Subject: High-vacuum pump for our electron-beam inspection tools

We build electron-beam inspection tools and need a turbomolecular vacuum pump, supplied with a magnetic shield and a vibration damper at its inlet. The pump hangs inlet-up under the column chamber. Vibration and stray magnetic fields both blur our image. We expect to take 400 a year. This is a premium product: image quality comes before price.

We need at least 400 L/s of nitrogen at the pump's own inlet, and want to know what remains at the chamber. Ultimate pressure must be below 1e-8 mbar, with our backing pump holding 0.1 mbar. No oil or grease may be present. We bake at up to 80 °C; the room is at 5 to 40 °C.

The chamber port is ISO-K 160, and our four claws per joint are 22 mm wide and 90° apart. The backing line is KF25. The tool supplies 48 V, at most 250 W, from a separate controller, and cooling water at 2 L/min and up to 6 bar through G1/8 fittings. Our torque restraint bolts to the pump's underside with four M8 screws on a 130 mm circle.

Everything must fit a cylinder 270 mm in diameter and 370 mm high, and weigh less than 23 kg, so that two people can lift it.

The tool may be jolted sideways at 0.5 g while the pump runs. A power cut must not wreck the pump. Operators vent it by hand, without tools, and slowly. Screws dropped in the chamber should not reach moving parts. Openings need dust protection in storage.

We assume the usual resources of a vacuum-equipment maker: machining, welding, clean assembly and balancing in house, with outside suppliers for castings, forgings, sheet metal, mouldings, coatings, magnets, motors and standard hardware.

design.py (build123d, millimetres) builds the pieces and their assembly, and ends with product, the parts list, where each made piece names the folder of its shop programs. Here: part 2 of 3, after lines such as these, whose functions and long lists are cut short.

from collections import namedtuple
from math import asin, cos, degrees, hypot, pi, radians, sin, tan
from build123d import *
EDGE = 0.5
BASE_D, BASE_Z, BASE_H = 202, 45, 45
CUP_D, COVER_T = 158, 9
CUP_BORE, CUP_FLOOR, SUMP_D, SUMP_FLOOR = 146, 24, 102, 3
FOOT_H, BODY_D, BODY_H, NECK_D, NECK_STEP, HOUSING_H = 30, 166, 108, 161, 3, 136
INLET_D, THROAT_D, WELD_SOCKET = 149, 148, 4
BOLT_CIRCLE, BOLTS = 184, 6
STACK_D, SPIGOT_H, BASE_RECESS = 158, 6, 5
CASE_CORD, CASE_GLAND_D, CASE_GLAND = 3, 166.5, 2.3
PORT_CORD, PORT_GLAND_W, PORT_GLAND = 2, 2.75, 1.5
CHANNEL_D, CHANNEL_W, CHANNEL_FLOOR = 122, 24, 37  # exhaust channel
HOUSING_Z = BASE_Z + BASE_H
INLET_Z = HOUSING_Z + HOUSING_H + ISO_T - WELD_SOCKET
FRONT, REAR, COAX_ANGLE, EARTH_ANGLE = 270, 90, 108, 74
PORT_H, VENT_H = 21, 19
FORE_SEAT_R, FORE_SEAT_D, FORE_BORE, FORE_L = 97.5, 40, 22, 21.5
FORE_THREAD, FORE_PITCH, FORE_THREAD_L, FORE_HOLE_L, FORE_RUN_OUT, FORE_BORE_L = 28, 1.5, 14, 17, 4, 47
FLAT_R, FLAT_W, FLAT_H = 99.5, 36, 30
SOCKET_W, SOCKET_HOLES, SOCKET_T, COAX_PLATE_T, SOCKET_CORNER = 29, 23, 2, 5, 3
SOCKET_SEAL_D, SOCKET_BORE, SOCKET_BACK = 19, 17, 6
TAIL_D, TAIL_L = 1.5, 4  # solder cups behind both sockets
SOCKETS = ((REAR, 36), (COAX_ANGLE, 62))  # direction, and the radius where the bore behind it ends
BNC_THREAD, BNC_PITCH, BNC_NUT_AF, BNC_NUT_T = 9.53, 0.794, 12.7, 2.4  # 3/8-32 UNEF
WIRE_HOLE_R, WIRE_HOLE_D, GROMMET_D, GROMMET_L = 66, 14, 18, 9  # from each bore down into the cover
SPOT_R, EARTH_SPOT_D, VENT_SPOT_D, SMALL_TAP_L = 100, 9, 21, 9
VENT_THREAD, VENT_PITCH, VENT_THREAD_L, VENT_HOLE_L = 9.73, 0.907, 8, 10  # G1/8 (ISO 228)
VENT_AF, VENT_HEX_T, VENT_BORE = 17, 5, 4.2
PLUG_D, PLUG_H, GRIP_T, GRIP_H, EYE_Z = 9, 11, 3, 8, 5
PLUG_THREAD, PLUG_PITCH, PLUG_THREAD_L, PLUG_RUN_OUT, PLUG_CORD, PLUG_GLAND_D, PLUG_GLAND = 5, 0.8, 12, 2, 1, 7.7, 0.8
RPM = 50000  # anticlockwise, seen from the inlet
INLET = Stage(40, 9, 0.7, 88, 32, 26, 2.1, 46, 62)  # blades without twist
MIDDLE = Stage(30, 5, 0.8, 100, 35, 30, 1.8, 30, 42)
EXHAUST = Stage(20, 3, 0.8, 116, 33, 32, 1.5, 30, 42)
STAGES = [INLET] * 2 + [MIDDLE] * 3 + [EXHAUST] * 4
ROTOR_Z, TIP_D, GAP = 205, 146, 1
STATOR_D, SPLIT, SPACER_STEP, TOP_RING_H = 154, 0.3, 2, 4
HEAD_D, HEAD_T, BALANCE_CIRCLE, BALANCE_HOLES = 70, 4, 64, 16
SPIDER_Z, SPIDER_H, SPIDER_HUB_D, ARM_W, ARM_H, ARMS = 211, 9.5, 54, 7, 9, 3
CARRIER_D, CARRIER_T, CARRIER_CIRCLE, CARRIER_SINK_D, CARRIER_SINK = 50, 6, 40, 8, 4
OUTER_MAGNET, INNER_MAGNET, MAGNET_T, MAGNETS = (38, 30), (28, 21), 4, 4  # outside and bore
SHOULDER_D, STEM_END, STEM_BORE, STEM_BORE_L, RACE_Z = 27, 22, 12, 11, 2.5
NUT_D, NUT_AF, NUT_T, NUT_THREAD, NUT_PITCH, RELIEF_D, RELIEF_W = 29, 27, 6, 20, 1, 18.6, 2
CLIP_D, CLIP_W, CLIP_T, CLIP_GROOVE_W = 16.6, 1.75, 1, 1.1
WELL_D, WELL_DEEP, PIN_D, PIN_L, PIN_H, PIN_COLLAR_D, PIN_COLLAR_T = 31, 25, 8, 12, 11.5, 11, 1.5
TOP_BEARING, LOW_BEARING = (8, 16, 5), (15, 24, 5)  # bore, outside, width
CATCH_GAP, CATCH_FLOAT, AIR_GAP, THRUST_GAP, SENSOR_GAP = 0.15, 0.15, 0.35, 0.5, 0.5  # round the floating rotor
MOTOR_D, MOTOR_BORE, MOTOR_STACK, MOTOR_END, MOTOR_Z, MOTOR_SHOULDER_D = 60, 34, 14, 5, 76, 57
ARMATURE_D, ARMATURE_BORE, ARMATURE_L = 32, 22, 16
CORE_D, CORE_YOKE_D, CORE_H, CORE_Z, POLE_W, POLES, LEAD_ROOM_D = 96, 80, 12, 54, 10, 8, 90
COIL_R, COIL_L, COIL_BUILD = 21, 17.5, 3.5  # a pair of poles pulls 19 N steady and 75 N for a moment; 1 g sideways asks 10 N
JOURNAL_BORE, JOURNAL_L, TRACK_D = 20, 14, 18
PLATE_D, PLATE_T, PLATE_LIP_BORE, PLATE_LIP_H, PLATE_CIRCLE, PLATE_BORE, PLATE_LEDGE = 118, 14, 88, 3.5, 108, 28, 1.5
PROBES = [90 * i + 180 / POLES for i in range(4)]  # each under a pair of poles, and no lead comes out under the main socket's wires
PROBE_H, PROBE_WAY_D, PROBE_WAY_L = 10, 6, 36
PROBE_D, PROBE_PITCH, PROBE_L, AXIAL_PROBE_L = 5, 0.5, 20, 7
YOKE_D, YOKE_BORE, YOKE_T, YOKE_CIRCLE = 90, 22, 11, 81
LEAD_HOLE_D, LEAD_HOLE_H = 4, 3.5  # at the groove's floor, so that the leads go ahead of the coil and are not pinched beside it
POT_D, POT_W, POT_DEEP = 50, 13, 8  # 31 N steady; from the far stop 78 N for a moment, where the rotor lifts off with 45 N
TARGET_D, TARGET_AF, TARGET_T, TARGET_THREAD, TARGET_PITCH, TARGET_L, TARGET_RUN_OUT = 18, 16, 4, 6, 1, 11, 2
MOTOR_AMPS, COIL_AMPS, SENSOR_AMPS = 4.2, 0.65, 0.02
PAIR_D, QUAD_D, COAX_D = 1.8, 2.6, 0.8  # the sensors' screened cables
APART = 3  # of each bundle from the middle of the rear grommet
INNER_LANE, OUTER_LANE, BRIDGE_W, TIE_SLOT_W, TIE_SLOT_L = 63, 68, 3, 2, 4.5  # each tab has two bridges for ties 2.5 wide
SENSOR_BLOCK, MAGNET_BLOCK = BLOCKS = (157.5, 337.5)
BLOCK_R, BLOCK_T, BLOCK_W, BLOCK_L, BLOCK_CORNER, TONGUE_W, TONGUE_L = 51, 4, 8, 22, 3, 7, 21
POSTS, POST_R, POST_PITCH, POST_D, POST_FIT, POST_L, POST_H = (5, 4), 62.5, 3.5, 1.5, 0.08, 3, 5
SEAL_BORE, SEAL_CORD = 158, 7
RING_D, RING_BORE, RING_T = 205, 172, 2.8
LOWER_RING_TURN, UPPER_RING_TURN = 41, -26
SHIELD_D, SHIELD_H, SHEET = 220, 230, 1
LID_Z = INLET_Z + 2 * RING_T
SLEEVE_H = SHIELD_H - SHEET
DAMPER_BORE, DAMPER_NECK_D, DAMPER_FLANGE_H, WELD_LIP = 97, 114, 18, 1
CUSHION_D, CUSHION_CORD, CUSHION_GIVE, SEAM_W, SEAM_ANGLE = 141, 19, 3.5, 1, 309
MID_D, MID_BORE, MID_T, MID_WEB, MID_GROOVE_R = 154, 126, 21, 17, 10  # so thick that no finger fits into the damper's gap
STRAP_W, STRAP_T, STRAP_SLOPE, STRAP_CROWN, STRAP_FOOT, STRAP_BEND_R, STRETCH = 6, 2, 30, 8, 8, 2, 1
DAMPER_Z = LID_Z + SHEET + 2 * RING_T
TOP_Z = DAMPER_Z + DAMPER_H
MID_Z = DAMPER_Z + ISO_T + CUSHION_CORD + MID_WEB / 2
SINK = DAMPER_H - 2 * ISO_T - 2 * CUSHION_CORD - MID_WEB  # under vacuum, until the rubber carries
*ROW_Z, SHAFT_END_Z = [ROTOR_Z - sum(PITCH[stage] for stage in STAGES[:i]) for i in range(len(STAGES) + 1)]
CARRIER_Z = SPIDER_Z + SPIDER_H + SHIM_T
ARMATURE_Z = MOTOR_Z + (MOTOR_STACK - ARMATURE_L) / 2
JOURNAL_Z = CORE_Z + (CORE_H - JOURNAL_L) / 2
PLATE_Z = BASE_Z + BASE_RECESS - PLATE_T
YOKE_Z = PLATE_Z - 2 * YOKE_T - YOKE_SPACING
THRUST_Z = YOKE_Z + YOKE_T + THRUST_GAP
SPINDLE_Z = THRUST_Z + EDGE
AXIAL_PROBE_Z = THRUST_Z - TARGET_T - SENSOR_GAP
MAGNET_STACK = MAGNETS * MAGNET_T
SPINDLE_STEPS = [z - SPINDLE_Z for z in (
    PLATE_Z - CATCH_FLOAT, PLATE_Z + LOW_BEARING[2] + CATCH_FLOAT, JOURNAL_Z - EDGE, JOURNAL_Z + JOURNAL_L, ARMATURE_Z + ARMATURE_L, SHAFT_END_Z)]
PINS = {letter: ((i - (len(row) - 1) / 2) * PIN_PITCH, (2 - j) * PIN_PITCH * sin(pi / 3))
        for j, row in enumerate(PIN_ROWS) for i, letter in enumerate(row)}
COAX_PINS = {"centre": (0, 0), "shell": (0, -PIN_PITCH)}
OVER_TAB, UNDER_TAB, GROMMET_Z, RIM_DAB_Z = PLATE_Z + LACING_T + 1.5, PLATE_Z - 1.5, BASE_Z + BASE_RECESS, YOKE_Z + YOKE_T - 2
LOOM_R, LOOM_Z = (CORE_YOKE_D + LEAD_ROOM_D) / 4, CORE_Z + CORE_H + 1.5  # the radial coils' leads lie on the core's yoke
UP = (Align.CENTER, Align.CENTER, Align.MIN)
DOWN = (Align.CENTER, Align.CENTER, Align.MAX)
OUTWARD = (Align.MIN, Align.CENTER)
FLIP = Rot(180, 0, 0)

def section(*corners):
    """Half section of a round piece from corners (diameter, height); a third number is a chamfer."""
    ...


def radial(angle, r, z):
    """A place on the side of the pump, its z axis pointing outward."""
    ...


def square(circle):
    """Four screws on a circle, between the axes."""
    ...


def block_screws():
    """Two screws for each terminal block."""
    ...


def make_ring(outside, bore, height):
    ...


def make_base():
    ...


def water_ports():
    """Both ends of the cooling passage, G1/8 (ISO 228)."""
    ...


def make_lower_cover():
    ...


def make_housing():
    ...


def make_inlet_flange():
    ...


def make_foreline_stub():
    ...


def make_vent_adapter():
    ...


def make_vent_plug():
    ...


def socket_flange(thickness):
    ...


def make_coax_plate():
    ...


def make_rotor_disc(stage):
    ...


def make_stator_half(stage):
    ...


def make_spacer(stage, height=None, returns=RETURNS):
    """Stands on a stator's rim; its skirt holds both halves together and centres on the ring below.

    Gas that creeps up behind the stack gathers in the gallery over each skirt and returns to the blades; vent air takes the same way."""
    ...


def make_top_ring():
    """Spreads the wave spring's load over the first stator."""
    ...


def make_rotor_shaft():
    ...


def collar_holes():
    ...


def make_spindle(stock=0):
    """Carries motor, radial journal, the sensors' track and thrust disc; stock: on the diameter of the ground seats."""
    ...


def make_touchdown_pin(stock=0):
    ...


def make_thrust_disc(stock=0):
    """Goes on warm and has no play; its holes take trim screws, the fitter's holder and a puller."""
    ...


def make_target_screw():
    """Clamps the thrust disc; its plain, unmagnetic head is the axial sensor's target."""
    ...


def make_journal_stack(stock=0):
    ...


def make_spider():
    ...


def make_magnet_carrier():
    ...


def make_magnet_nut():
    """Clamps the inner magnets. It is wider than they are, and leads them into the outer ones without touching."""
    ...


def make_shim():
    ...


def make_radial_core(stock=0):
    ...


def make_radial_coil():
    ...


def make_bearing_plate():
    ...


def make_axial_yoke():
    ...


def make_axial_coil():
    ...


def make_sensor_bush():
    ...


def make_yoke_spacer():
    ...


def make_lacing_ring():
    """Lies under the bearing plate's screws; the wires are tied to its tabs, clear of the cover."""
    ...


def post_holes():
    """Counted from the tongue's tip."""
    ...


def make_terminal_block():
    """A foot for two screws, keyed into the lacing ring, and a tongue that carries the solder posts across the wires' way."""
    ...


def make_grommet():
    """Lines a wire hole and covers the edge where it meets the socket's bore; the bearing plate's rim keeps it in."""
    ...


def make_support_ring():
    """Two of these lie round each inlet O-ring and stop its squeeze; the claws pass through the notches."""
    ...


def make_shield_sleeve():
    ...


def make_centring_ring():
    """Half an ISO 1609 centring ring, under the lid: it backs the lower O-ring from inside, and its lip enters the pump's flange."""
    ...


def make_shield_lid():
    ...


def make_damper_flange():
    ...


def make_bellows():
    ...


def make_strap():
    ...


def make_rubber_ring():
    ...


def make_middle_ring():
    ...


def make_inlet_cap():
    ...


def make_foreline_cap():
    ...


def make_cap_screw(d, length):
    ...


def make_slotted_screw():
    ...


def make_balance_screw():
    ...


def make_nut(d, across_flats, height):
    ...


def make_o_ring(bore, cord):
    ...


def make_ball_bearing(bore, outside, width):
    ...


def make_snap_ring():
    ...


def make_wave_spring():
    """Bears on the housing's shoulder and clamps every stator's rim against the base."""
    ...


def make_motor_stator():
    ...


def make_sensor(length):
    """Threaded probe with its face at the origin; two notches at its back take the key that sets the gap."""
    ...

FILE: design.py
def make_socket():
    """Hermetic bayonet socket, MIL-DTL-26482 shell 14, 19 pins."""
    boss = SOCKET_BORE - EDGE
    with BuildPart() as socket:
        add(socket_flange(2 * SOCKET_T))
        with Locations((0, 0, SOCKET_T)), square(SOCKET_HOLES + 2):  # the corners are stepped down for the screws' heads
            Box(SOCKET_W, SOCKET_W, SOCKET_T, align=(*OUTWARD, Align.MIN), mode=Mode.SUBTRACT)
        revolve(section((0, -SOCKET_BACK), (boss, -SOCKET_BACK), (boss, 0), (22, 0), (22, 15), (19.5, 15), (19.5, 5), (0, 5)))
        with Locations(*[radial(angle, 10, 12) for angle in (90, 210, 330)]):
            Cylinder(1, 2.2, align=UP)
        with Locations(*PINS.values()):
            Cylinder(0.5, 12, align=UP)
            Cylinder(TAIL_D / 2, SOCKET_BACK + TAIL_L, align=DOWN)
    return socket.part


def make_coax_socket():
    """Hermetic BNC socket (IEC 61169-8), with solder cups for core and screen."""
    back = -(COAX_PLATE_T + SOCKET_BACK)
    with BuildPart() as socket:
        revolve(section((0, back), (BNC_THREAD, back), (BNC_THREAD, 0), (16, 0), (16, 1.5), (11, 1.5), (11, 7), (9.6, 7), (9.6, 17),
                        (8.3, 17), (8.3, 9), (4.6, 9), (4.6, 14), (1.3, 14), (1.3, 9), (0, 9)))
        with Locations(radial(45, 4.5, 13), radial(225, 4.5, 13)):
            Cylinder(1, 1.2, align=UP)
        with Locations((0, 0, back)), Locations(*COAX_PINS.values()):
            Cylinder(TAIL_D / 2, TAIL_L, align=DOWN)
    return socket.part


def make_solder_post():
    """Double turret with a knurled shank; each tier takes three wires."""
    with BuildPart() as post:
        Cylinder((POST_D + POST_FIT) / 2, POST_L, align=DOWN)
        Cylinder(0.6, POST_H, align=UP)
        with Locations(*[(0, 0, i * (POST_H - EDGE) / 2) for i in range(3)]):
            Cylinder(1, EDGE, align=UP)
    return post.part


if __name__ == "__main__":
    KINDS = {INLET: "Inlet", MIDDLE: "Middle", EXHAUST: "Exhaust"}
    disc, half, spacer = ({stage: make(stage) for stage in KINDS} for make in (make_rotor_disc, make_stator_half, make_spacer))
    rows = {kind: [z for stage, z in zip(STAGES, ROW_Z) if stage == kind] for kind in KINDS}
    rims = {kind: [Pos(0, 0, z - kind.height - GAP) for z in rows[kind]] for kind in KINDS}
    bolts = PolarLocations(BOLT_CIRCLE / 2, BOLTS).locations
    poles = [i * 360 / POLES for i in range(POLES)]
    foreline, vent = radial(FRONT, FORE_SEAT_R, BASE_Z + PORT_H), radial(REAR, SPOT_R, HOUSING_Z + VENT_H)
    main, coax = (radial(angle, FLAT_R, BASE_Z + PORT_H) for angle in (REAR, COAX_ANGLE))
    corners = GridLocations(SOCKET_HOLES, SOCKET_HOLES, 2, 2).locations
    gland = Pos(0, 0, -PORT_GLAND / 2)
    yokes = [Pos(0, 0, PLATE_Z) * FLIP, Pos(0, 0, YOKE_Z) * Rot(0, 0, 180)]  # their leads leave at the front
    blocks = [Rot(0, 0, angle) * Pos(BLOCK_R, 0, PLATE_Z) * FLIP for angle in BLOCKS]
    weights = [*[Rot(0, 0, i * 360 / BALANCE_HOLES) * Pos(BALANCE_CIRCLE / 2, 0, ROTOR_Z + 3) for i in (0, 2)],
               Pos(0, 0, SPINDLE_Z) * collar_holes()[0] * Pos(0, 0, -EDGE), Pos(POT_D / 2, 0, THRUST_Z + 1) * FLIP]
    ends = [Pos(0, 0, DAMPER_Z), Pos(0, 0, TOP_Z) * Rot(0, 0, 90) * FLIP]
    seals = [Pos(0, 0, INLET_Z) * Rot(0, 0, LOWER_RING_TURN), Pos(0, 0, LID_Z + SHEET) * Rot(0, 0, UPPER_RING_TURN)]

    assembly = Compound(children=[
        Pos(0, 0, BASE_Z) * make_base(),  # Base-1
        Pos(0, 0, 0) * make_lower_cover(),  # Lower cover-1
        Pos(0, 0, HOUSING_Z) * make_housing(),  # Housing-1
        Pos(0, 0, INLET_Z) * FLIP * make_inlet_flange(),  # Inlet flange-1
        *[Pos(0, 0, z + CASE_GLAND / 2) * make_o_ring(STACK_D, CASE_CORD) for z in (BASE_Z, HOUSING_Z)],  # Casing O-ring
        *[place * Pos(0, 0, HOUSING_Z + FOOT_H) * make_cap_screw(8, 45) for place in bolts],  # Housing screw
        *[place * Pos(0, 0, BASE_Z - COVER_T) * FLIP * make_cap_screw(8, 25) for place in bolts],  # Cover screw
        foreline * make_foreline_stub(),  # Foreline stub-1
        foreline * gland * make_o_ring(FORE_THREAD, PORT_CORD),  # Foreline O-ring-1
        foreline * Pos(0, 0, FORE_L) * FLIP * make_foreline_cap(),  # Foreline cap-1
        vent * Rot(0, 0, 30) * make_vent_adapter(),  # Vent adapter-1
        vent * gland * make_o_ring(10, PORT_CORD),  # Vent O-ring-1
        vent * Pos(0, 0, VENT_HEX_T) * make_vent_plug(),  # Vent plug-1
        vent * Pos(0, 0, VENT_HEX_T - PLUG_GLAND / 2) * make_o_ring(PLUG_THREAD, PLUG_CORD),  # Plug O-ring-1
        main * make_socket(),  # Main socket-1
        *[main * place * Pos(0, 0, SOCKET_T) * make_cap_screw(3, 8) for place in corners],  # Socket screw
        coax * make_coax_plate(),  # Coax plate-1
        coax * Pos(0, 0, COAX_PLATE_T) * make_coax_socket(),  # Coax socket-1
        coax * FLIP * make_nut(BNC_THREAD, BNC_NUT_AF, BNC_NUT_T),  # Coax nut-1
        *[coax * place * Pos(0, 0, COAX_PLATE_T) * make_slotted_screw() for place in corners],  # Coax screw
        *[place * gland * make_o_ring(SOCKET_SEAL_D, PORT_CORD) for place in (main, coax)],  # Socket O-ring

        Pos(0, 0, ROTOR_Z) * make_rotor_shaft(),  # Rotor shaft-1
        *[Pos(0, 0, z) * disc[INLET] for z in rows[INLET]],  # Inlet rotor disc
        *[Pos(0, 0, z) * disc[MIDDLE] for z in rows[MIDDLE]],  # Middle rotor disc
        *[Pos(0, 0, z) * disc[EXHAUST] for z in rows[EXHAUST]],  # Exhaust rotor disc
        *[place * make_balance_screw() for place in weights],  # Balance screw
        *[Pos(0, 0, ROTOR_Z - (MAGNETS - i) * MAGNET_T) * make_ring(*OUTER_MAGNET, MAGNET_T) for i in range(MAGNETS)],  # Outer magnet
        Pos(0, 0, ROTOR_Z - WELL_DEEP) * make_touchdown_pin(),  # Touchdown pin-1
        Pos(0, 0, SPINDLE_Z) * make_spindle(),  # Spindle-1
        Pos(0, 0, ARMATURE_Z) * make_ring(ARMATURE_D, ARMATURE_BORE, ARMATURE_L),  # Motor rotor-1
        Pos(0, 0, JOURNAL_Z) * make_journal_stack(),  # Journal stack-1
        Pos(0, 0, THRUST_Z) * make_thrust_disc(),  # Thrust disc-1
        Pos(0, 0, THRUST_Z) * FLIP * make_target_screw(),  # Target screw-1

        *[place * Rot(0, 0, turn) * half[INLET] for place in rims[INLET] for turn in (0, 180)],  # Inlet stator half
        *[place * Rot(0, 0, turn) * half[MIDDLE] for place in rims[MIDDLE] for turn in (0, 180)],  # Middle stator half
        *[place * Rot(0, 0, turn) * half[EXHAUST] for place in rims[EXHAUST] for turn in (0, 180)],  # Exhaust stator half
        *[place * spacer[INLET] for place in rims[INLET][1:]],  # Inlet spacer
        *[place * spacer[MIDDLE] for place in rims[MIDDLE]],  # Middle spacer
        *[place * spacer[EXHAUST] for place in rims[EXHAUST]],  # Exhaust spacer
        rims[INLET][0] * make_top_ring(),  # Top ring-1
        rims[INLET][0] * Pos(0, 0, TOP_RING_H) * make_wave_spring(),  # Wave spring-1

        Pos(0, 0, SPIDER_Z) * make_spider(),  # Spider-1
        Pos(0, 0, SPIDER_Z + SPIDER_H) * make_shim(),  # Shim-1
        Pos(0, 0, CARRIER_Z) * make_magnet_carrier(),  # Magnet carrier-1
        *[place * Pos(0, 0, CARRIER_Z + CARRIER_T - CARRIER_SINK) * make_cap_screw(4, 10) for place in square(CARRIER_CIRCLE)],  # Carrier screw
        *[Pos(0, 0, ROTOR_Z - (i + 1) * MAGNET_T) * make_ring(*INNER_MAGNET, MAGNET_T) for i in range(MAGNETS)],  # Inner magnet
        Pos(0, 0, ROTOR_Z - MAGNET_STACK - NUT_T) * make_magnet_nut(),  # Magnet nut-1
        Pos(0, 0, ROTOR_Z - STEM_END + RACE_Z) * make_ball_bearing(*TOP_BEARING),  # Upper touchdown bearing-1
        Pos(0, 0, ROTOR_Z - STEM_END + RACE_Z - CLIP_T) * make_snap_ring(),  # Snap ring-1
        Pos(0, 0, MOTOR_Z) * make_motor_stator(),  # Motor stator-1
        Pos(0, 0, CORE_Z) * make_radial_core(),  # Radial core-1
        *[radial(angle, COIL_R, CORE_Z + CORE_H / 2) * make_radial_coil() for angle in poles],  # Radial coil
        Pos(0, 0, PLATE_Z) * make_bearing_plate(),  # Bearing plate-1
        *[place * Pos(0, 0, PLATE_Z) * FLIP * make_cap_screw(4, 20) for place in square(PLATE_CIRCLE)],  # Plate screw
        *[radial(angle, TRACK_D / 2 + SENSOR_GAP, PLATE_Z + PROBE_H) * make_sensor(PROBE_L) for angle in PROBES],  # Radial sensor
        Pos(0, 0, PLATE_Z) * make_ball_bearing(*LOW_BEARING),  # Lower touchdown bearing-1
        *[place * make_axial_yoke() for place in yokes],  # Axial yoke
        *[place * Pos(0, 0, YOKE_T - POT_DEEP) * make_axial_coil() for place in yokes],  # Axial coil
        Pos(0, 0, YOKE_Z + YOKE_T) * make_yoke_spacer(),  # Yoke spacer-1
        *[place * Pos(0, 0, YOKE_Z) * FLIP * make_cap_screw(4, 35) for place in square(YOKE_CIRCLE)],  # Yoke screw
        Pos(0, 0, YOKE_Z) * make_sensor_bush(),  # Sensor bush-1
        Pos(0, 0, AXIAL_PROBE_Z) * FLIP * make_sensor(AXIAL_PROBE_L),  # Axial sensor-1
        *[Rot(0, 0, angle) * Pos(WIRE_HOLE_R, 0, GROMMET_Z) * make_grommet() for angle, _ in SOCKETS],  # Grommet
        Pos(0, 0, PLATE_Z) * make_lacing_ring(),  # Lacing ring-1
        *[place * make_terminal_block() for place in blocks],  # Terminal block
        *[place * hole * make_solder_post() for place, count in zip(blocks, POSTS) for hole in post_holes()[:count]],  # Solder post
        *[place * Pos(0, 0, PLATE_Z - BLOCK_T) * FLIP * make_cap_screw(3, 12) for place in block_screws()],  # Block screw

        *[place * Pos(0, 0, RING_T) * make_o_ring(SEAL_BORE, SEAL_CORD) for place in seals],  # Inlet O-ring
        *[place * Pos(0, 0, z) * make_support_ring() for place in seals for z in (0, RING_T)],  # Support ring
        Pos(0, 0, LID_Z - SLEEVE_H) * make_shield_sleeve(),  # Shield sleeve-1
        Pos(0, 0, LID_Z) * make_shield_lid(),  # Shield lid-1
        Pos(0, 0, LID_Z) * make_centring_ring(),  # Centring ring-1
        *[place * make_damper_flange() for place in ends],  # Damper flange
        *[place * make_strap() for place in ends],  # Strap
        Pos(0, 0, DAMPER_Z + DAMPER_FLANGE_H) * make_bellows(),  # Bellows-1
        *[Pos(0, 0, MID_Z + side * (CUSHION_CORD + MID_WEB) / 2) * Rot(0, 0, SEAM_ANGLE) * make_rubber_ring() for side in (-1, 1)],  # Rubber ring
        Pos(0, 0, MID_Z) * make_middle_ring(),  # Middle ring-1
        Pos(0, 0, TOP_Z) * FLIP * make_inlet_cap(),  # Inlet cap-1
    ])

    def made(material, finish, *names, **more):
        return {name: {"folder": name.lower().replace(" ", "_"), "material": material, "finish": finish, **more} for name in names}

    def bought(what, material="stainless steel 304", finish="stainless", **more):
        return {"bought": what, "material": material, "finish": finish, **more}

    def thread(male, d, pitch, place, length):
        return {"male": male, "d": d, "pitch": pitch, "from": place.position, "to": (place * Pos(0, 0, -length)).position}

    def held(faces, *seats, position=0.02):
        """Faces (diameter, height) within 0.02 of the first, and seats (band, diameter, height) true to the first."""
        def point(d, z):
            return radial(10, d / 2, z).position
        return {"general": "ISO 2768-fH", "datums": [point(*where[-2:]) for where in (faces[0], *seats[:1])],
                "features": [{"at": point(*face), "place": 0.02} for face in faces[1:]]
                + [{"at": point(d, z), "size": size, "position": position, "ra": 0.8} for size, d, z in seats]}

    def copies(name, count):
        return [f"{name}-{i + 1}" for i in range(count)]

    def put(way, travel, *names):
        return {"put": list(names), "from": way, "travel": travel}

    ABOVE, BELOW, AHEAD, BEHIND, COAX_WAY = (0, 0, 1), (0, 0, -1), (0, -1, 0), (0, 1, 0), Plane(coax).z_dir
    channel = (CHANNEL_D / 2, 0, BASE_Z + CHANNEL_FLOOR + CHANNEL_W / 3)
    MOTOR = f"frameless brushless motor 60 x 14, bore {ARMATURE_BORE}, two poles, 48 V 200 W, {RPM} rpm, vacuum potted, with thermistor"
    discs = [name for kind in KINDS for name in copies(f"{KINDS[kind]} rotor disc", len(rows[kind]))]
    halves = [name for kind in KINDS for name in copies(f"{KINDS[kind]} stator half", 2 * len(rows[kind]))]
    spacers = ["Top ring-1"] + [name for kind in KINDS for name in copies(f"{KINDS[kind]} spacer", len(rows[kind]) - (kind == INLET))]
    turrets = {f"Terminal block-{i}": copies("Solder post", sum(POSTS[:i]))[-count:] for i, count in enumerate(POSTS, 1)}
    stacking = [step for back, front, ring in reversed(list(zip(halves[::2], halves[1::2], spacers)))
                for step in (put(BEHIND, 110, back), put(AHEAD, 110, front), put(ABOVE, 130, ring))]

    OVER, UNDER, rim_d = [0, 0.018], [-0.016, 0], (THROAT_D + STATOR_D) / 2
    shaft_end, stem_top, (hub_seat, catch_seat, *_, collar_top) = SHAFT_END_Z - ROTOR_Z, ROTOR_Z - CARRIER_Z, SPINDLE_STEPS

    # All wiring stands still in the fore-vacuum: PTFE wire and sleeves, ETFE ties, vacuum epoxy, solder washed free of flux, a sleeve on each cup.
    # The separate controller holds the fuses and current limits, earths the screens, and brings both cables and the earth lead
    def spot(angle, r, z):
        return radial(angle, r, z).position

    def outward(angle):
        return spot(angle, 1, 0)

    def onward(angle):
        return outward(angle + 90)

    def lead(copy, at, out, **more):
        return {"on": copy, "by": "lead", "at": at, "out": out, **more}

    def soldered(copy, pins, out, **more):
        return {"on": copy, "by": "solder", "at": sum(pins.values(), Vector()) / len(pins), "out": out, "pins": pins, **more}

    def winding_end(i, at, out):
        return soldered(f"Radial coil-{i}", {"1": at}, out, after=f"Radial coil-{i}")

    def cups(names, copy="Main socket-1", place=main, pins=PINS, **more):
        tips = {name: (place * Pos(*pins[name], -SOCKET_BACK - TAIL_L)).position for name in names}
        return soldered(copy, tips, -Plane(place).z_dir, **more)

    def posts(angle, side, numbers, **more):
        """Wires that come to a terminal block from one side, 1 or -1; each side has a tier of the posts."""
        i = BLOCKS.index(angle)
        tier = {n: (blocks[i] * post_holes()[int(n) - 1] * Pos(0, 0, POST_H / 2 + side)).position for n in numbers}
        return soldered(f"Terminal block-{i + 1}", tier, side * onward(angle) + (0, 0, 0.25), fitted_in_place=True, **more)

    def ties(lane, z, *angles, **more):
        return {f"tie {angle}": {"tie": "Lacing ring-1", "at": spot(angle, lane, z), "along": onward(angle), **more} for angle in angles}

    def dab(copy, at, along, after):
        return {"by": "glue", "on": copy, "at": at, "along": along, "after": after}

    def sleeved(*via):
        return {"via": via, "cover": "white sleeve"}

    # A radial magnet is two coils in series, and all four share one return. These leads and the motor's are soldered to the socket while it
    # stands 60 off the base; as it goes home their slack is drawn down through the grommet, and tied.
    magnets = (("X+", "K", "brown"), ("Y+", "U", "orange"), ("X-", "J", "violet"), ("Y-", "T", "grey"))
    down, up = ([(side * x, INNER_LANE, z) for x, z in ((APART, GROMMET_Z + GROMMET_L), (APART, GROMMET_Z + 2), (2 * APART, OVER_TAB + 2 * APART))]
                for side in (-1, 1))

    drive = {
        "name": "Motor and radial magnets", "after": "@radial bearing",
        "ends": {"socket": cups("LMNAPKUJTV", fitted_in_place=True),
                 "motor": lead("Motor stator-1", (0, MOTOR_D / 2 - 2.5, MOTOR_Z - 3), BEHIND, row=onward(REAR), pitch=1.5),
                 "star": {"by": "splice", "at": spot(poles[1], LOOM_R, LOOM_Z + 3), "along": onward(poles[1]), "after": "Radial coil-1"},
                 **{f"coil {i}": winding_end(i, spot(angle, COIL_R + COIL_L, LOOM_Z), outward(angle + 45)) for i, angle in enumerate(poles, 1)},
                 **{f"link {i}": winding_end(i, spot(angle, COIL_R + COIL_L - 2, CORE_Z + CORE_H - 1) + way * (POLE_W / 2 + COIL_BUILD), way)
                    for i, angle in enumerate(poles, 1) for way in [onward(angle) if i % 2 else -onward(angle)]}},
        "holds": {**{f"dab {i}": dab("Radial core-1", spot(angle + 180 / POLES, LOOM_R, LOOM_Z), onward(angle + 180 / POLES), "Radial coil-1")
                     for i, angle in enumerate(poles, 1)},
                  "fork": {"at": (0, CORE_D / 2 + 4, LOOM_Z + 2.5), "along": BEHIND},
                  **ties(INNER_LANE, OVER_TAB + EDGE, REAR, after="Socket screw-1")},
        "runs": [*[[f"coil {i}", 17, f"dab {i}"] for i in range(1, POLES + 1)],
                 *[[f"link {i}", 11, f"link {i + 1}"] for i in range(1, POLES, 2)],
                 *[[f"dab {i}", 33.5, f"dab {i % POLES + 1}"] for i in range(3, POLES + 1)],
                 ["dab 1", 17.5, "star", 17.5, "dab 2"], sleeved("dab 2", 22, "fork"), sleeved("motor", 25, "fork"),
                 ["fork", 42, *down, "tie 90", 55, *up[::-1], "socket"]],
        "wires": [["U", "motor.1", "socket.L", "AWG20 PTFE red", MOTOR_AMPS], ["V", "motor.2", "socket.M", "AWG20 PTFE yellow", MOTOR_AMPS],
                  ["W", "motor.3", "socket.N", "AWG20 PTFE blue", MOTOR_AMPS],
                  ["NTC1", "motor.4", "socket.A", "AWG26 PTFE white", 0.001], ["NTC2", "motor.5", "socket.P", "AWG26 PTFE white", 0.001],
                  *[wire for i, (axis, pin, colour) in zip(range(1, POLES, 2), magnets) for wire in (
                      [f"MAG {axis}", f"coil {i + 1}.1", f"socket.{pin}", f"AWG24 PTFE {colour}", COIL_AMPS],
                      [f"LINK {axis}", f"link {i}.1", f"link {i + 1}.1", f"AWG24 PTFE {colour}", COIL_AMPS],
                      ["MAG COM", f"coil {i}.1", "star.1", "AWG24 PTFE black", COIL_AMPS])],
                  ["MAG COM", "star.1", "socket.V", "AWG22 PTFE black", len(magnets) * COIL_AMPS]]}

    # Opposite radial sensors form half bridges on a 25 kHz carrier. They meet on a terminal block, and a screened tail leads on to the socket.
    bridge = {"1": ("CARRIER A", "B", "red"), "2": ("CARRIER B", "E", "blue"), "3": ("SCREEN", "R", "screen"),
              "4": ("POS X", "C", "white"), "5": ("POS Y", "D", "yellow")}  # post: net, pin, core of the tail

    def sensor_lead(i, numbers, side, holds, length, *lengths):
        """numbers: the posts of its red core, white core and screen."""
        angle, z = PROBES[i - 1], PLATE_Z + PROBE_H
        return {"name": f"Radial sensor {magnets[i - 1][0]}", "after": "Radial sensor-4", "holds": holds,
                "ends": {"sensor": lead(f"Radial sensor-{i}", spot(angle, TRACK_D / 2 + SENSOR_GAP + PROBE_L, z), outward(angle)),
                         "posts": posts(SENSOR_BLOCK, side, numbers)},
                "runs": [["sensor", length, spot(angle, PLATE_D / 2 - 2, z), *[step for pair in zip(holds, lengths) for step in pair], "posts"]],
                "cables": [{"kind": "2x0.03 screened PTFE cable", "d": PAIR_D, "from": "sensor", "to": "posts",
                            "cores": [[bridge[post][0], pin, post, colour, SENSOR_AMPS]
                                      for pin, post, colour in zip("123", numbers, ("red", "white", "screen"))]}]}

    def abreast(side, *angles):
        """The two long leads lie side by side in the same ties."""
        return ties(OUTER_LANE + side * PAIR_D / 2, OVER_TAB, *angles) | ties(INNER_LANE + side * PAIR_D / 2, UNDER_TAB, 180)

    sensors = [sensor_lead(1, "143", 1, abreast(1, 0, 315, 270, 225), 60, 54, 54, 54, 52.5, 25.5),
               sensor_lead(2, "153", -1, ties(OUTER_LANE, UNDER_TAB, 135), 62, 27),
               sensor_lead(3, "243", 1, ties(OUTER_LANE, UNDER_TAB, 180), 62, 26.5),
               sensor_lead(4, "253", 1, abreast(-1, 270, 225), 59, 52.5, 51, 25)]
    sensor_tail = {
        "name": "Sensor tail", "after": "Socket screw-1",
        "ends": {"socket": cups("BCDER", after="Main socket-1"), "posts": posts(SENSOR_BLOCK, -1, bridge)},
        "holds": ties(INNER_LANE, UNDER_TAB, 135),
        "runs": [["socket", 88, (-APART, OUTER_LANE, GROMMET_Z), spot(COAX_ANGLE, WIRE_HOLE_R, UNDER_TAB), "tie 135", 24.5, "posts"]],
        "cables": [{"kind": "4x0.08 screened PTFE cable", "d": QUAD_D, "from": "socket", "to": "posts",
                    "cores": [[net, pin, post, colour, 2 * SENSOR_AMPS] for post, (net, pin, colour) in bridge.items()]}]}

    # The axial magnets end on the other block, so that they come off for trimming and service while the socket stays sealed.
    thrust = {"1": ("MAG Z+", "H", "red"), "2": ("RET Z+", "G", "black"), "3": ("MAG Z-", "S", "blue"), "4": ("RET Z-", "F", "white")}

    def pot_leads(name, i, numbers, holds, *via):
        start = yokes[i - 1] * Pos(0, (POT_D + POT_W - EDGE) / 2, LEAD_HOLE_H)
        return {"name": name, "after": "Yoke screw-1", "holds": holds, "runs": [sleeved("coil", *via, "tie 315"), ["tie 315", 26, "posts"]],
                "ends": {"coil": lead(f"Axial coil-{i}", start.position, AHEAD, row=onward(FRONT), pitch=1.2),
                         "posts": posts(MAGNET_BLOCK, -1, numbers)},
                "wires": [[thrust[post][0], f"coil.{pin}", f"posts.{post}", f"AWG24 PTFE {thrust[post][2]}", COIL_AMPS]
                          for pin, post in enumerate(numbers, 1)]}

    on_rim = dab("Axial yoke-2", spot(FRONT + 15, YOKE_D / 2 + 1.5, RIM_DAB_Z), onward(FRONT + 15) + ABOVE, "Axial coil-2")
    pots = [pot_leads("Upper axial magnet", 1, "12", ties(OUTER_LANE, UNDER_TAB, 315), 66, (0, -SUMP_D / 2, PLATE_Z - LEAD_HOLE_H)),
            pot_leads("Lower axial magnet", 2, "34", {"dab": on_rim, **ties(INNER_LANE, UNDER_TAB, 315)},
                      29, (0, -YOKE_D / 2, YOKE_Z + LEAD_HOLE_H), "dab", 40, spot(FRONT + 26, YOKE_D / 2 + 3, CUP_FLOOR + 6))]
    pot_tail = {
        "name": "Axial magnet tail", "after": "Socket screw-1",
        "ends": {"socket": cups("HGSF", after="Main socket-1"), "posts": posts(MAGNET_BLOCK, 1, thrust)},
        "holds": ties(INNER_LANE, UNDER_TAB, 45, 0),
        "runs": [{"via": ["socket", 85, (APART, OUTER_LANE, GROMMET_Z + GROMMET_L / 2), spot(REAR - 20, WIRE_HOLE_R, UNDER_TAB),
                          "tie 45", 50, "tie 0", 25, "posts"], "cover": "twisted"}],
        "wires": [[net, f"socket.{pin}", f"posts.{post}", f"AWG24 PTFE {colour}", COIL_AMPS] for post, (net, pin, colour) in thrust.items()]}

    # The axial sensor's lead is part of its tuned circuit, and runs unbroken. Its long way round is the slack for soldering the socket.
    coax_way = FRONT - 15
    axial_sensor = {
        "name": "Axial sensor", "after": "Yoke screw-1",
        "ends": {"sensor": lead("Axial sensor-1", (0, 0, AXIAL_PROBE_Z - AXIAL_PROBE_L), BELOW),
                 "socket": cups(COAX_PINS, "Coax socket-1", coax, COAX_PINS, fitted_in_place=True)},
        "holds": {"dab 1": dab("Axial yoke-2", spot(coax_way, POT_D / 2, YOKE_Z - EDGE), outward(coax_way), "Yoke screw-1"),
                  "dab 2": dab("Axial yoke-2", spot(coax_way - 15, YOKE_D / 2 + EDGE, RIM_DAB_Z), -onward(coax_way - 15) + ABOVE, "Yoke screw-1"),
                  **ties(INNER_LANE, UNDER_TAB + 1, 225, after="Coax screw-1"), **ties(INNER_LANE, OVER_TAB - 1, 180, 135, after="Coax screw-1")},
        "runs": [["sensor", 30, "dab 1", 36, spot(coax_way - 3, YOKE_D / 2, YOKE_Z - 2), "dab 2", 34, "tie 225", 50, "tie 180", 50, "tie 135", 65,
                  spot(COAX_ANGLE, WIRE_HOLE_R, GROMMET_Z + GROMMET_L / 2), "socket"]],
        "cables": [{"kind": "1x0.02 PTFE coax", "d": COAX_D, "from": "sensor", "to": "socket",
                    "cores": [["POS Z", "1", "centre", "white", SENSOR_AMPS], ["POS Z SCREEN", "2", "shell", "screen", SENSOR_AMPS]]}]}
    tether = {"d": 0.5, "finish": "white nylon", "through": [
        ["vent plug", (vent * Pos(0, -GRIP_T / 2, VENT_HEX_T + EYE_Z)).position, BELOW],
        ["frame", (vent * Pos(PLUG_D, -VENT_H, PLUG_THREAD_L)).position, BELOW],
        ["frame", (main * Pos(SOCKET_HOLES / 2, SOCKET_W / 2, SOCKET_T)).position, BELOW]]}

    product = {
        "name": "Turbomolecular vacuum pump with magnetic shield and inlet damper",
        "yearly": 400,
        "pieces": {
            **made("aluminium 6061-T6", "aluminium", "Bearing plate", "Sensor bush", "Yoke spacer", "Top ring", "Middle ring",
                   *[f"{kind} {name}" for kind in KINDS.values() for name in ("stator half", "spacer")]),
            **made("aluminium 6061-T6", "aluminium", "Base",
                   threads=[thread(False, FORE_THREAD, FORE_PITCH, radial(FRONT, FORE_SEAT_R, PORT_H), FORE_HOLE_L)]),
            **made("aluminium 6061-T6", "aluminium", "Lower cover",
                   threads=[thread(False, VENT_THREAD, VENT_PITCH, port, VENT_HOLE_L) for port in water_ports()]),
            **made("aluminium 6061-T6", "aluminium", "Magnet carrier",
                   threads=[thread(True, NUT_THREAD, NUT_PITCH, Pos(0, 0, ROTOR_Z - CARRIER_Z - MAGNET_STACK), NUT_T)]),
            **made("aluminium 6061-T6", "aluminium", "Magnet nut", threads=[thread(False, NUT_THREAD, NUT_PITCH, FLIP, NUT_T)]),
            **made("aluminium 7075-T6", "aluminium", "Rotor shaft", *[f"{kind} rotor disc" for kind in KINDS.values()]),
            **made("stainless steel 304L", "polished stainless", "Housing",
                   threads=[thread(False, VENT_THREAD, VENT_PITCH, radial(REAR, SPOT_R, VENT_H), VENT_HOLE_L)]),
            **made("stainless steel 304L", "polished stainless", "Inlet flange", "Centring ring", "Damper flange", "Strap"),
            **made("stainless steel 304L", "stainless", "Foreline stub", threads=[thread(True, FORE_THREAD, FORE_PITCH, Pos(), FORE_THREAD_L)]),
            **made("stainless steel 304L", "stainless", "Vent adapter",
                   threads=[thread(True, VENT_THREAD, VENT_PITCH, Pos(), VENT_THREAD_L),
                            thread(False, PLUG_THREAD, PLUG_PITCH, Pos(0, 0, VENT_HEX_T), VENT_HEX_T + VENT_THREAD_L)]),
            **made("acetal (POM)", "white plastic", "Vent plug", threads=[thread(True, PLUG_THREAD, PLUG_PITCH, Pos(), PLUG_THREAD_L)]),
            **made("stainless steel 304", "stainless", "Spider", "Shim", "Lacing ring"),
            **made("stainless steel 316L", "polished stainless", "Bellows"),
            **made("stainless steel 420", "stainless", "Spindle", "Touchdown pin"),
            **made("alloy steel 42CrMo4", "nickel", "Thrust disc"),
            **made("stainless steel 316L", "stainless", "Target screw", threads=[thread(True, TARGET_THREAD, TARGET_PITCH, Pos(), TARGET_L)]),
            **made("stainless steel 430", "stainless", "Axial yoke"),
            **made("electrical steel M270-35A", "steel", "Radial core", "Journal stack"),
            **made("copper winding", "copper", "Radial coil", "Axial coil"),
            **made("nickel alloy mu-metal", "polished stainless", "Shield sleeve", "Shield lid"),
            **made("PCTFE", "white plastic", "Coax plate"),
            **made("PTFE", "white plastic", "Grommet"),
            **made("PEEK", "#b8a688 plastic", "Terminal block"),
            **made("PA6-GF30", "#c4161c plastic", "Support ring"),
            **made("silicone", "#86282a rubber", "Rubber ring"),
            **made("LDPE", "#8f8ea6 plastic", "Inlet cap", flexible=True),
            **made("LDPE", "#b4b6d0 translucent plastic", "Foreline cap", flexible=True),
            "Housing screw": bought("ISO4762 M8x45"),
            "Cover screw": bought("ISO4762 M8x25"),
            "Carrier screw": bought("ISO4762 M4x10, thread lock"),  # every thread lock is vacuum epoxy
            "Plate screw": bought("ISO4762 M4x20, thread lock"),
            "Yoke screw": bought("ISO4762 M4x35, thread lock"),
            "Socket screw": bought("ISO4762 M3x8"),
            "Block screw": bought("ISO4762 M3x12, thread lock"),
            "Solder post": bought("double turret solder terminal, knurled shank for a 1.5 hole, gold plated", "phosphor bronze", "gold", grams=0.12),
            "Coax screw": bought("slotted cheese head screw ISO 1207 M3x12", grams=0.9, threads=[thread(True, 3, 0.5, Pos(), 12)]),
            "Balance screw": bought("ISO4026 M3x3, thread lock"),
            "Coax nut": bought("connector nut 3/8-32, 12.7 across flats", grams=1.3, threads=[thread(False, BNC_THREAD, BNC_PITCH, FLIP, BNC_NUT_T)]),
            "Snap ring": bought("bore snap ring SB 16, groove 16.6 x 1.1", "stainless spring steel 301", grams=0.6, flexible=True),
            "Casing O-ring": bought("ORING 158x3", "rubber FKM", "black rubber"),
            "Foreline O-ring": bought("ORING 28x2", "rubber FKM", "black rubber"),
            "Socket O-ring": bought("ORING 19x2", "rubber FKM", "black rubber"),
            "Vent O-ring": bought("ORING 10x2", "rubber FKM", "black rubber"),
            "Plug O-ring": bought("ORING 5x1", "rubber FKM", "black rubber"),
            "Inlet O-ring": bought("ORING 158x7", "rubber FKM", "#3a7a62 rubber"),
            "Wave spring": bought("wave spring 148.5 x 153.5 x 0.8, 8 waves, free height 4.5, 190 N at 3",
                                  "stainless spring steel 301", grams=8, flexible=True),
            "Outer magnet": bought("ring magnet 38 x 30 x 4, ground m5, magnetised along, SmCo", "magnet SmCo", "nickel", grams=14),
            "Inner magnet": bought("ring magnet 28 x 21 x 4, bore H6, magnetised along, SmCo", "magnet SmCo", "nickel", grams=9),
            "Upper touchdown bearing": bought("dry hybrid ball bearing 688, 8 x 16 x 5, full complement, P5, C4", "stainless steel 440C", grams=4),
            "Lower touchdown bearing": bought("dry hybrid ball bearing 6802, 15 x 24 x 5, full complement, P5, C4", "stainless steel 440C", grams=7),
            "Motor stator": bought(MOTOR, "laminated silicon steel and copper, potted", "copper", grams=290),
            "Motor rotor": bought(MOTOR, "sleeved SmCo magnet on a steel hub", "nickel", grams=55),
            "Radial sensor": bought("inductive gap sensor M5x0.5 x 20, range 1 mm, 0.05 W, screened lead, for vacuum, thread lock", grams=3,
                                    threads=[thread(True, PROBE_D, PROBE_PITCH, FLIP, PROBE_L)]),
            "Axial sensor": bought("eddy-current gap sensor M5x0.5 x 7, shielded, range 1 mm, 0.05 W, coaxial lead, for vacuum, thread lock", grams=1,
                                   threads=[thread(True, PROBE_D, PROBE_PITCH, FLIP, AXIAL_PROBE_L)]),
            "Main socket": bought("hermetic bayonet power socket, shell 14, 19 pins, 48 V 7.5 A, square flange, solder cups", grams=32),
            "Coax socket": bought("hermetic BNC bulkhead connector, 3/8-32, with its seal, solder cups", finish="nickel", grams=12,
                                  threads=[thread(True, BNC_THREAD, BNC_PITCH, Pos(), COAX_PLATE_T + SOCKET_BACK)]),
        },
        "bodies": {
            "frame": ["Base-1"],
            "rotor": ["Rotor shaft-1", *discs, *copies("Balance screw", len(weights)), *copies("Outer magnet", MAGNETS), "Touchdown pin-1",
                      "Spindle-1", "Motor rotor-1", "Journal stack-1", "Thrust disc-1", "Target screw-1"],
            "damper top": ["Damper flange-2", "Strap-2"],
            "vent plug": ["Vent plug-1"],
            "inlet cap": ["Inlet cap-1"],
            "foreline cap": ["Foreline cap-1"],
        },
        "joins": [
            ["Inlet flange-1", "Housing-1", "weld"], ["Spider-1", "Housing-1", "weld"],  # TIG, from inside
            ["Shield lid-1", "Shield sleeve-1", "weld"], ["Centring ring-1", "Shield lid-1", "weld"],  # the ring in stitches, which trap no air
            ["Strap-1", "Damper flange-1", "weld"], ["Strap-2", "Damper flange-2", "weld"],
            ["Bellows-1", "Damper flange-1", "weld"],  # micro-plasma, lip to lip; it is welded to Damper flange-2 as well
            # The stator halves and spacers need no join: the housing's screws clamp them through the wave spring.
            # Magnets, pin and spindle go from liquid nitrogen into the shaft at 150 C. The shaft is then chilled so, once, and dropped through
            # all nine discs, stacked in a jig at 150 C, with 0.01 of play at least. These and the motor's stator are shrunk, not pressed
            *[[name, "Rotor shaft-1", "press"] for name in (*discs, *copies("Outer magnet", MAGNETS), "Touchdown pin-1", "Spindle-1")],
            ["Motor rotor-1", "Spindle-1", "press"], ["Journal stack-1", "Spindle-1", "press"], ["Motor stator-1", "Base-1", "press"],
            ["Upper touchdown bearing-1", "Magnet carrier-1", "press"], ["Lower touchdown bearing-1", "Bearing plate-1", "press"],
            ["Thrust disc-1", "Spindle-1", "press"], ["Sensor bush-1", "Axial yoke-2", "press"],
            ["Magnet nut-1", "Magnet carrier-1", "glue"], ["Target screw-1", "Spindle-1", "glue"],  # thread lock
            ["Radial core-1", "Base-1", "glue"],  # vacuum epoxy, good to 150 C
            *[[name, "Radial core-1", "glue"] for name in copies("Radial coil", POLES)],  # wound on its pole and impregnated
            *[[f"Axial coil-{i}", f"Axial yoke-{i}", "glue"] for i in (1, 2)],
            *[[name, block, "press"] for block, names in turrets.items() for name in names],
            ["Support ring-1", "Inlet flange-1", "rests"], ["Support ring-2", "Support ring-1", "rests"], ["Shield lid-1", "Support ring-2", "rests"],
            ["Support ring-3", "Shield lid-1", "rests"], ["Support ring-4", "Support ring-3", "rests"], ["Damper flange-1", "Support ring-4", "rests"],
            ["Rubber ring-1", "Damper flange-1", "rests"], ["Middle ring-1", "Rubber ring-1", "rests"], ["Rubber ring-2", "Middle ring-1", "rests"],
        ],
        "joints": [
            {"name": "rotor", "type": "hinge", "on": "frame", "moves": "rotor", "at": [0, 0, PLATE_Z], "axis": ABOVE},
            # Only the bellows guides the damper, which also tilts a little, and sinks CUSHION_GIVE further into the rubber
            {"name": "damper", "type": "slide", "on": "frame", "moves": "damper top", "at": [0, 0, TOP_Z], "axis": ABOVE,
             "range": [-SINK, STRETCH]},
            {"name": "vent", "type": "screw", "on": "frame", "moves": "vent plug", "at": vent.position, "axis": BEHIND, "pitch": PLUG_PITCH,
             "range": [0, 360 * PLUG_THREAD_L / PLUG_PITCH], "comes_out": True},
            # Each cap is held by a soft bead, and peeled off by hand
            {"name": "inlet cap", "type": "slide", "on": "damper top", "moves": "inlet cap", "at": [0, 0, TOP_Z], "axis": ABOVE,
             "range": [0, 90], "loose": True},
            {"name": "foreline cap", "type": "slide", "on": "frame", "moves": "foreline cap", "at": foreline.position, "axis": AHEAD,
             "range": [0, 50], "loose": True},
        ],
        "stops": [
            {"joint": "damper", "at": -SINK, "between": ["Damper flange-2", "Rubber ring-2"]},
            {"joint": "damper", "at": STRETCH, "between": ["Strap-2", "Strap-1"]},
            {"joint": "vent", "at": 0, "between": ["Vent plug-1", "Vent adapter-1"]},
        ],
        "springs": [{"copy": "Bellows-1", "from": ["frame", [0, 0, DAMPER_Z + DAMPER_FLANGE_H]], "to": ["damper top", [0, 0, TOP_Z - DAMPER_FLANGE_H]]}],
        "cables": [tether],
        "harnesses": [drive, *sensors, sensor_tail, *pots, pot_tail, axial_sensor],
        "order": [  # screws, nuts and threaded fittings are turned in
            {"put": ["Base-1"]},
            put(BELOW, 60, "Motor stator-1"),
            {"group": "radial bearing", "steps": [{"put": ["Radial core-1"]}, {"put": copies("Radial coil", POLES), "in_place": "wound"}]},
            put(BELOW, 40, "@radial bearing"),
            put(BELOW, 30, *copies("Grommet", len(SOCKETS))),
            *[{"group": f"posts {i}", "steps": [{"put": [block]}, put(BELOW, 10, *turrets[block])]} for i, block in enumerate(turrets, 1)],
            {"group": "sensor plate", "steps": [  # the sensors are screwed in, leads hanging free, against a plug gauge that stands in the bearing
                {"put": ["Bearing plate-1"]}, put(BELOW, 20, "Lower touchdown bearing-1"),
                put(BELOW, 20, "Lacing ring-1"), put(BELOW, 20, "@posts 1"), put(BELOW, 20, "@posts 2"), put(BELOW, 20, *copies("Block screw", 4)),
                *[put(outward(angle), 60, f"Radial sensor-{i + 1}") for i, angle in enumerate(PROBES)]]},
            put(BELOW, 30, "@sensor plate"), put(BELOW, 30, *copies("Plate screw", 4)),
            {"group": "rotor", "steps": [
                {"put": ["Rotor shaft-1"]}, *[put(ABOVE, 30, name) for name in copies("Outer magnet", MAGNETS)], put(ABOVE, 50, "Touchdown pin-1"),
                put(BELOW, 90, "Spindle-1"), *[put(BELOW, 200, name) for name in discs],
                put(BELOW, 90, "Motor rotor-1"), put(BELOW, 90, "Journal stack-1"),
                put(ABOVE, 10, *copies("Balance screw", 2)), put((1, 0, 0), 10, "Balance screw-3")]},
            put(ABOVE, 100, "@rotor"),
            {"group": "upper pot", "steps": [{"put": ["Axial yoke-1"]}, put(BELOW, 20, "Axial coil-1")]},
            {"group": "lower pot", "steps": [
                {"put": ["Axial yoke-2"]}, put(ABOVE, 20, "Axial coil-2"), put(BELOW, 20, "Sensor bush-1"), put(BELOW, 20, "Axial sensor-1")]},
            *[put(BELOW, 40, name) for name in ("@upper pot", "Thrust disc-1", "Target screw-1", "Balance screw-4", "Yoke spacer-1", "@lower pot")],
            put(BELOW, 45, *copies("Yoke screw", 4)),
            {"group": "socket with tails", "steps": [{"put": ["Main socket-1"]}]},
            put(BEHIND, 20, "Socket O-ring-1"), put(BEHIND, 20, "@socket with tails"), put(BEHIND, 30, *copies("Socket screw", 4)),
            {"group": "coax", "steps": [{"put": ["Coax plate-1"]}, put(COAX_WAY, 20, "Coax socket-1"), put(-COAX_WAY, 10, "Coax nut-1")]},
            put(COAX_WAY, 30, "Socket O-ring-2"), put(COAX_WAY, 30, "@coax"), put(COAX_WAY, 35, *copies("Coax screw", 4)),
            put(BELOW, 60, "Casing O-ring-1"), put(BELOW, 60, "Lower cover-1"), put(BELOW, 70, *copies("Cover screw", BOLTS)),
            put(AHEAD, 30, "Foreline O-ring-1"), put(AHEAD, 30, "Foreline stub-1"),
            put(ABOVE, 130, "Casing O-ring-2"), *stacking, put(ABOVE, 30, "Wave spring-1"),
            {"group": "casing", "steps": [{"put": ["Housing-1"]}, put(ABOVE, 40, "Spider-1"), put(ABOVE, 20, "Inlet flange-1")]},
            put(ABOVE, 130, "@casing"),
            *[{"put": [f"Housing screw-{i + 1}"], "path": [[0, 0, 50], place.position / 3]} for i, place in enumerate(bolts)],
            {"group": "upper bearing", "steps": [
                {"put": ["Magnet carrier-1"]}, put(BELOW, 20, "Upper touchdown bearing-1"), put(BELOW, 20, "Snap ring-1"),
                *[put(BELOW, 30, name) for name in (*copies("Inner magnet", MAGNETS), "Magnet nut-1")]]},
            put(ABOVE, 30, "Shim-1"), put(ABOVE, 60, "@upper bearing"), put(ABOVE, 30, *copies("Carrier screw", 4)),
            *[put(BEHIND, 30, name) for name in ("Vent O-ring-1", "Vent adapter-1", "Plug O-ring-1", "Vent plug-1")],
            {"group": "shield", "steps": [{"put": ["Shield sleeve-1"]}, put(ABOVE, 10, "Shield lid-1"), put(BELOW, 240, "Centring ring-1")]},
            {"group": "damper", "steps": [
                {"put": ["Damper flange-1"]}, *[put(ABOVE, 60, name) for name in ("Strap-1", "Bellows-1", "Middle ring-1", "Damper flange-2")],
                put(BELOW, 90, "Strap-2"), {"put": copies("Rubber ring", 2), "in_place": "opened"}]},
            *[put(ABOVE, 20, name) for name in ("Support ring-1", "Support ring-2", "Inlet O-ring-1")], put(ABOVE, 240, "@shield"),
            *[put(ABOVE, 20, name) for name in ("Support ring-3", "Support ring-4", "Inlet O-ring-2", "@damper", "Inlet cap-1")],
            put(AHEAD, 20, "Foreline cap-1"),
        ],
        "show": [
            {"move": {"inlet cap": 90, "foreline cap": 50}, "seconds": 1},
            {"move": {"damper": -SINK, "rotor": 180}, "seconds": 1.5},
            {"move": {"rotor": 1620}, "seconds": 2.5, "steady": True},
            {"move": {"vent": 1080, "damper": 0, "rotor": 1800}, "seconds": 1.5},
        ],
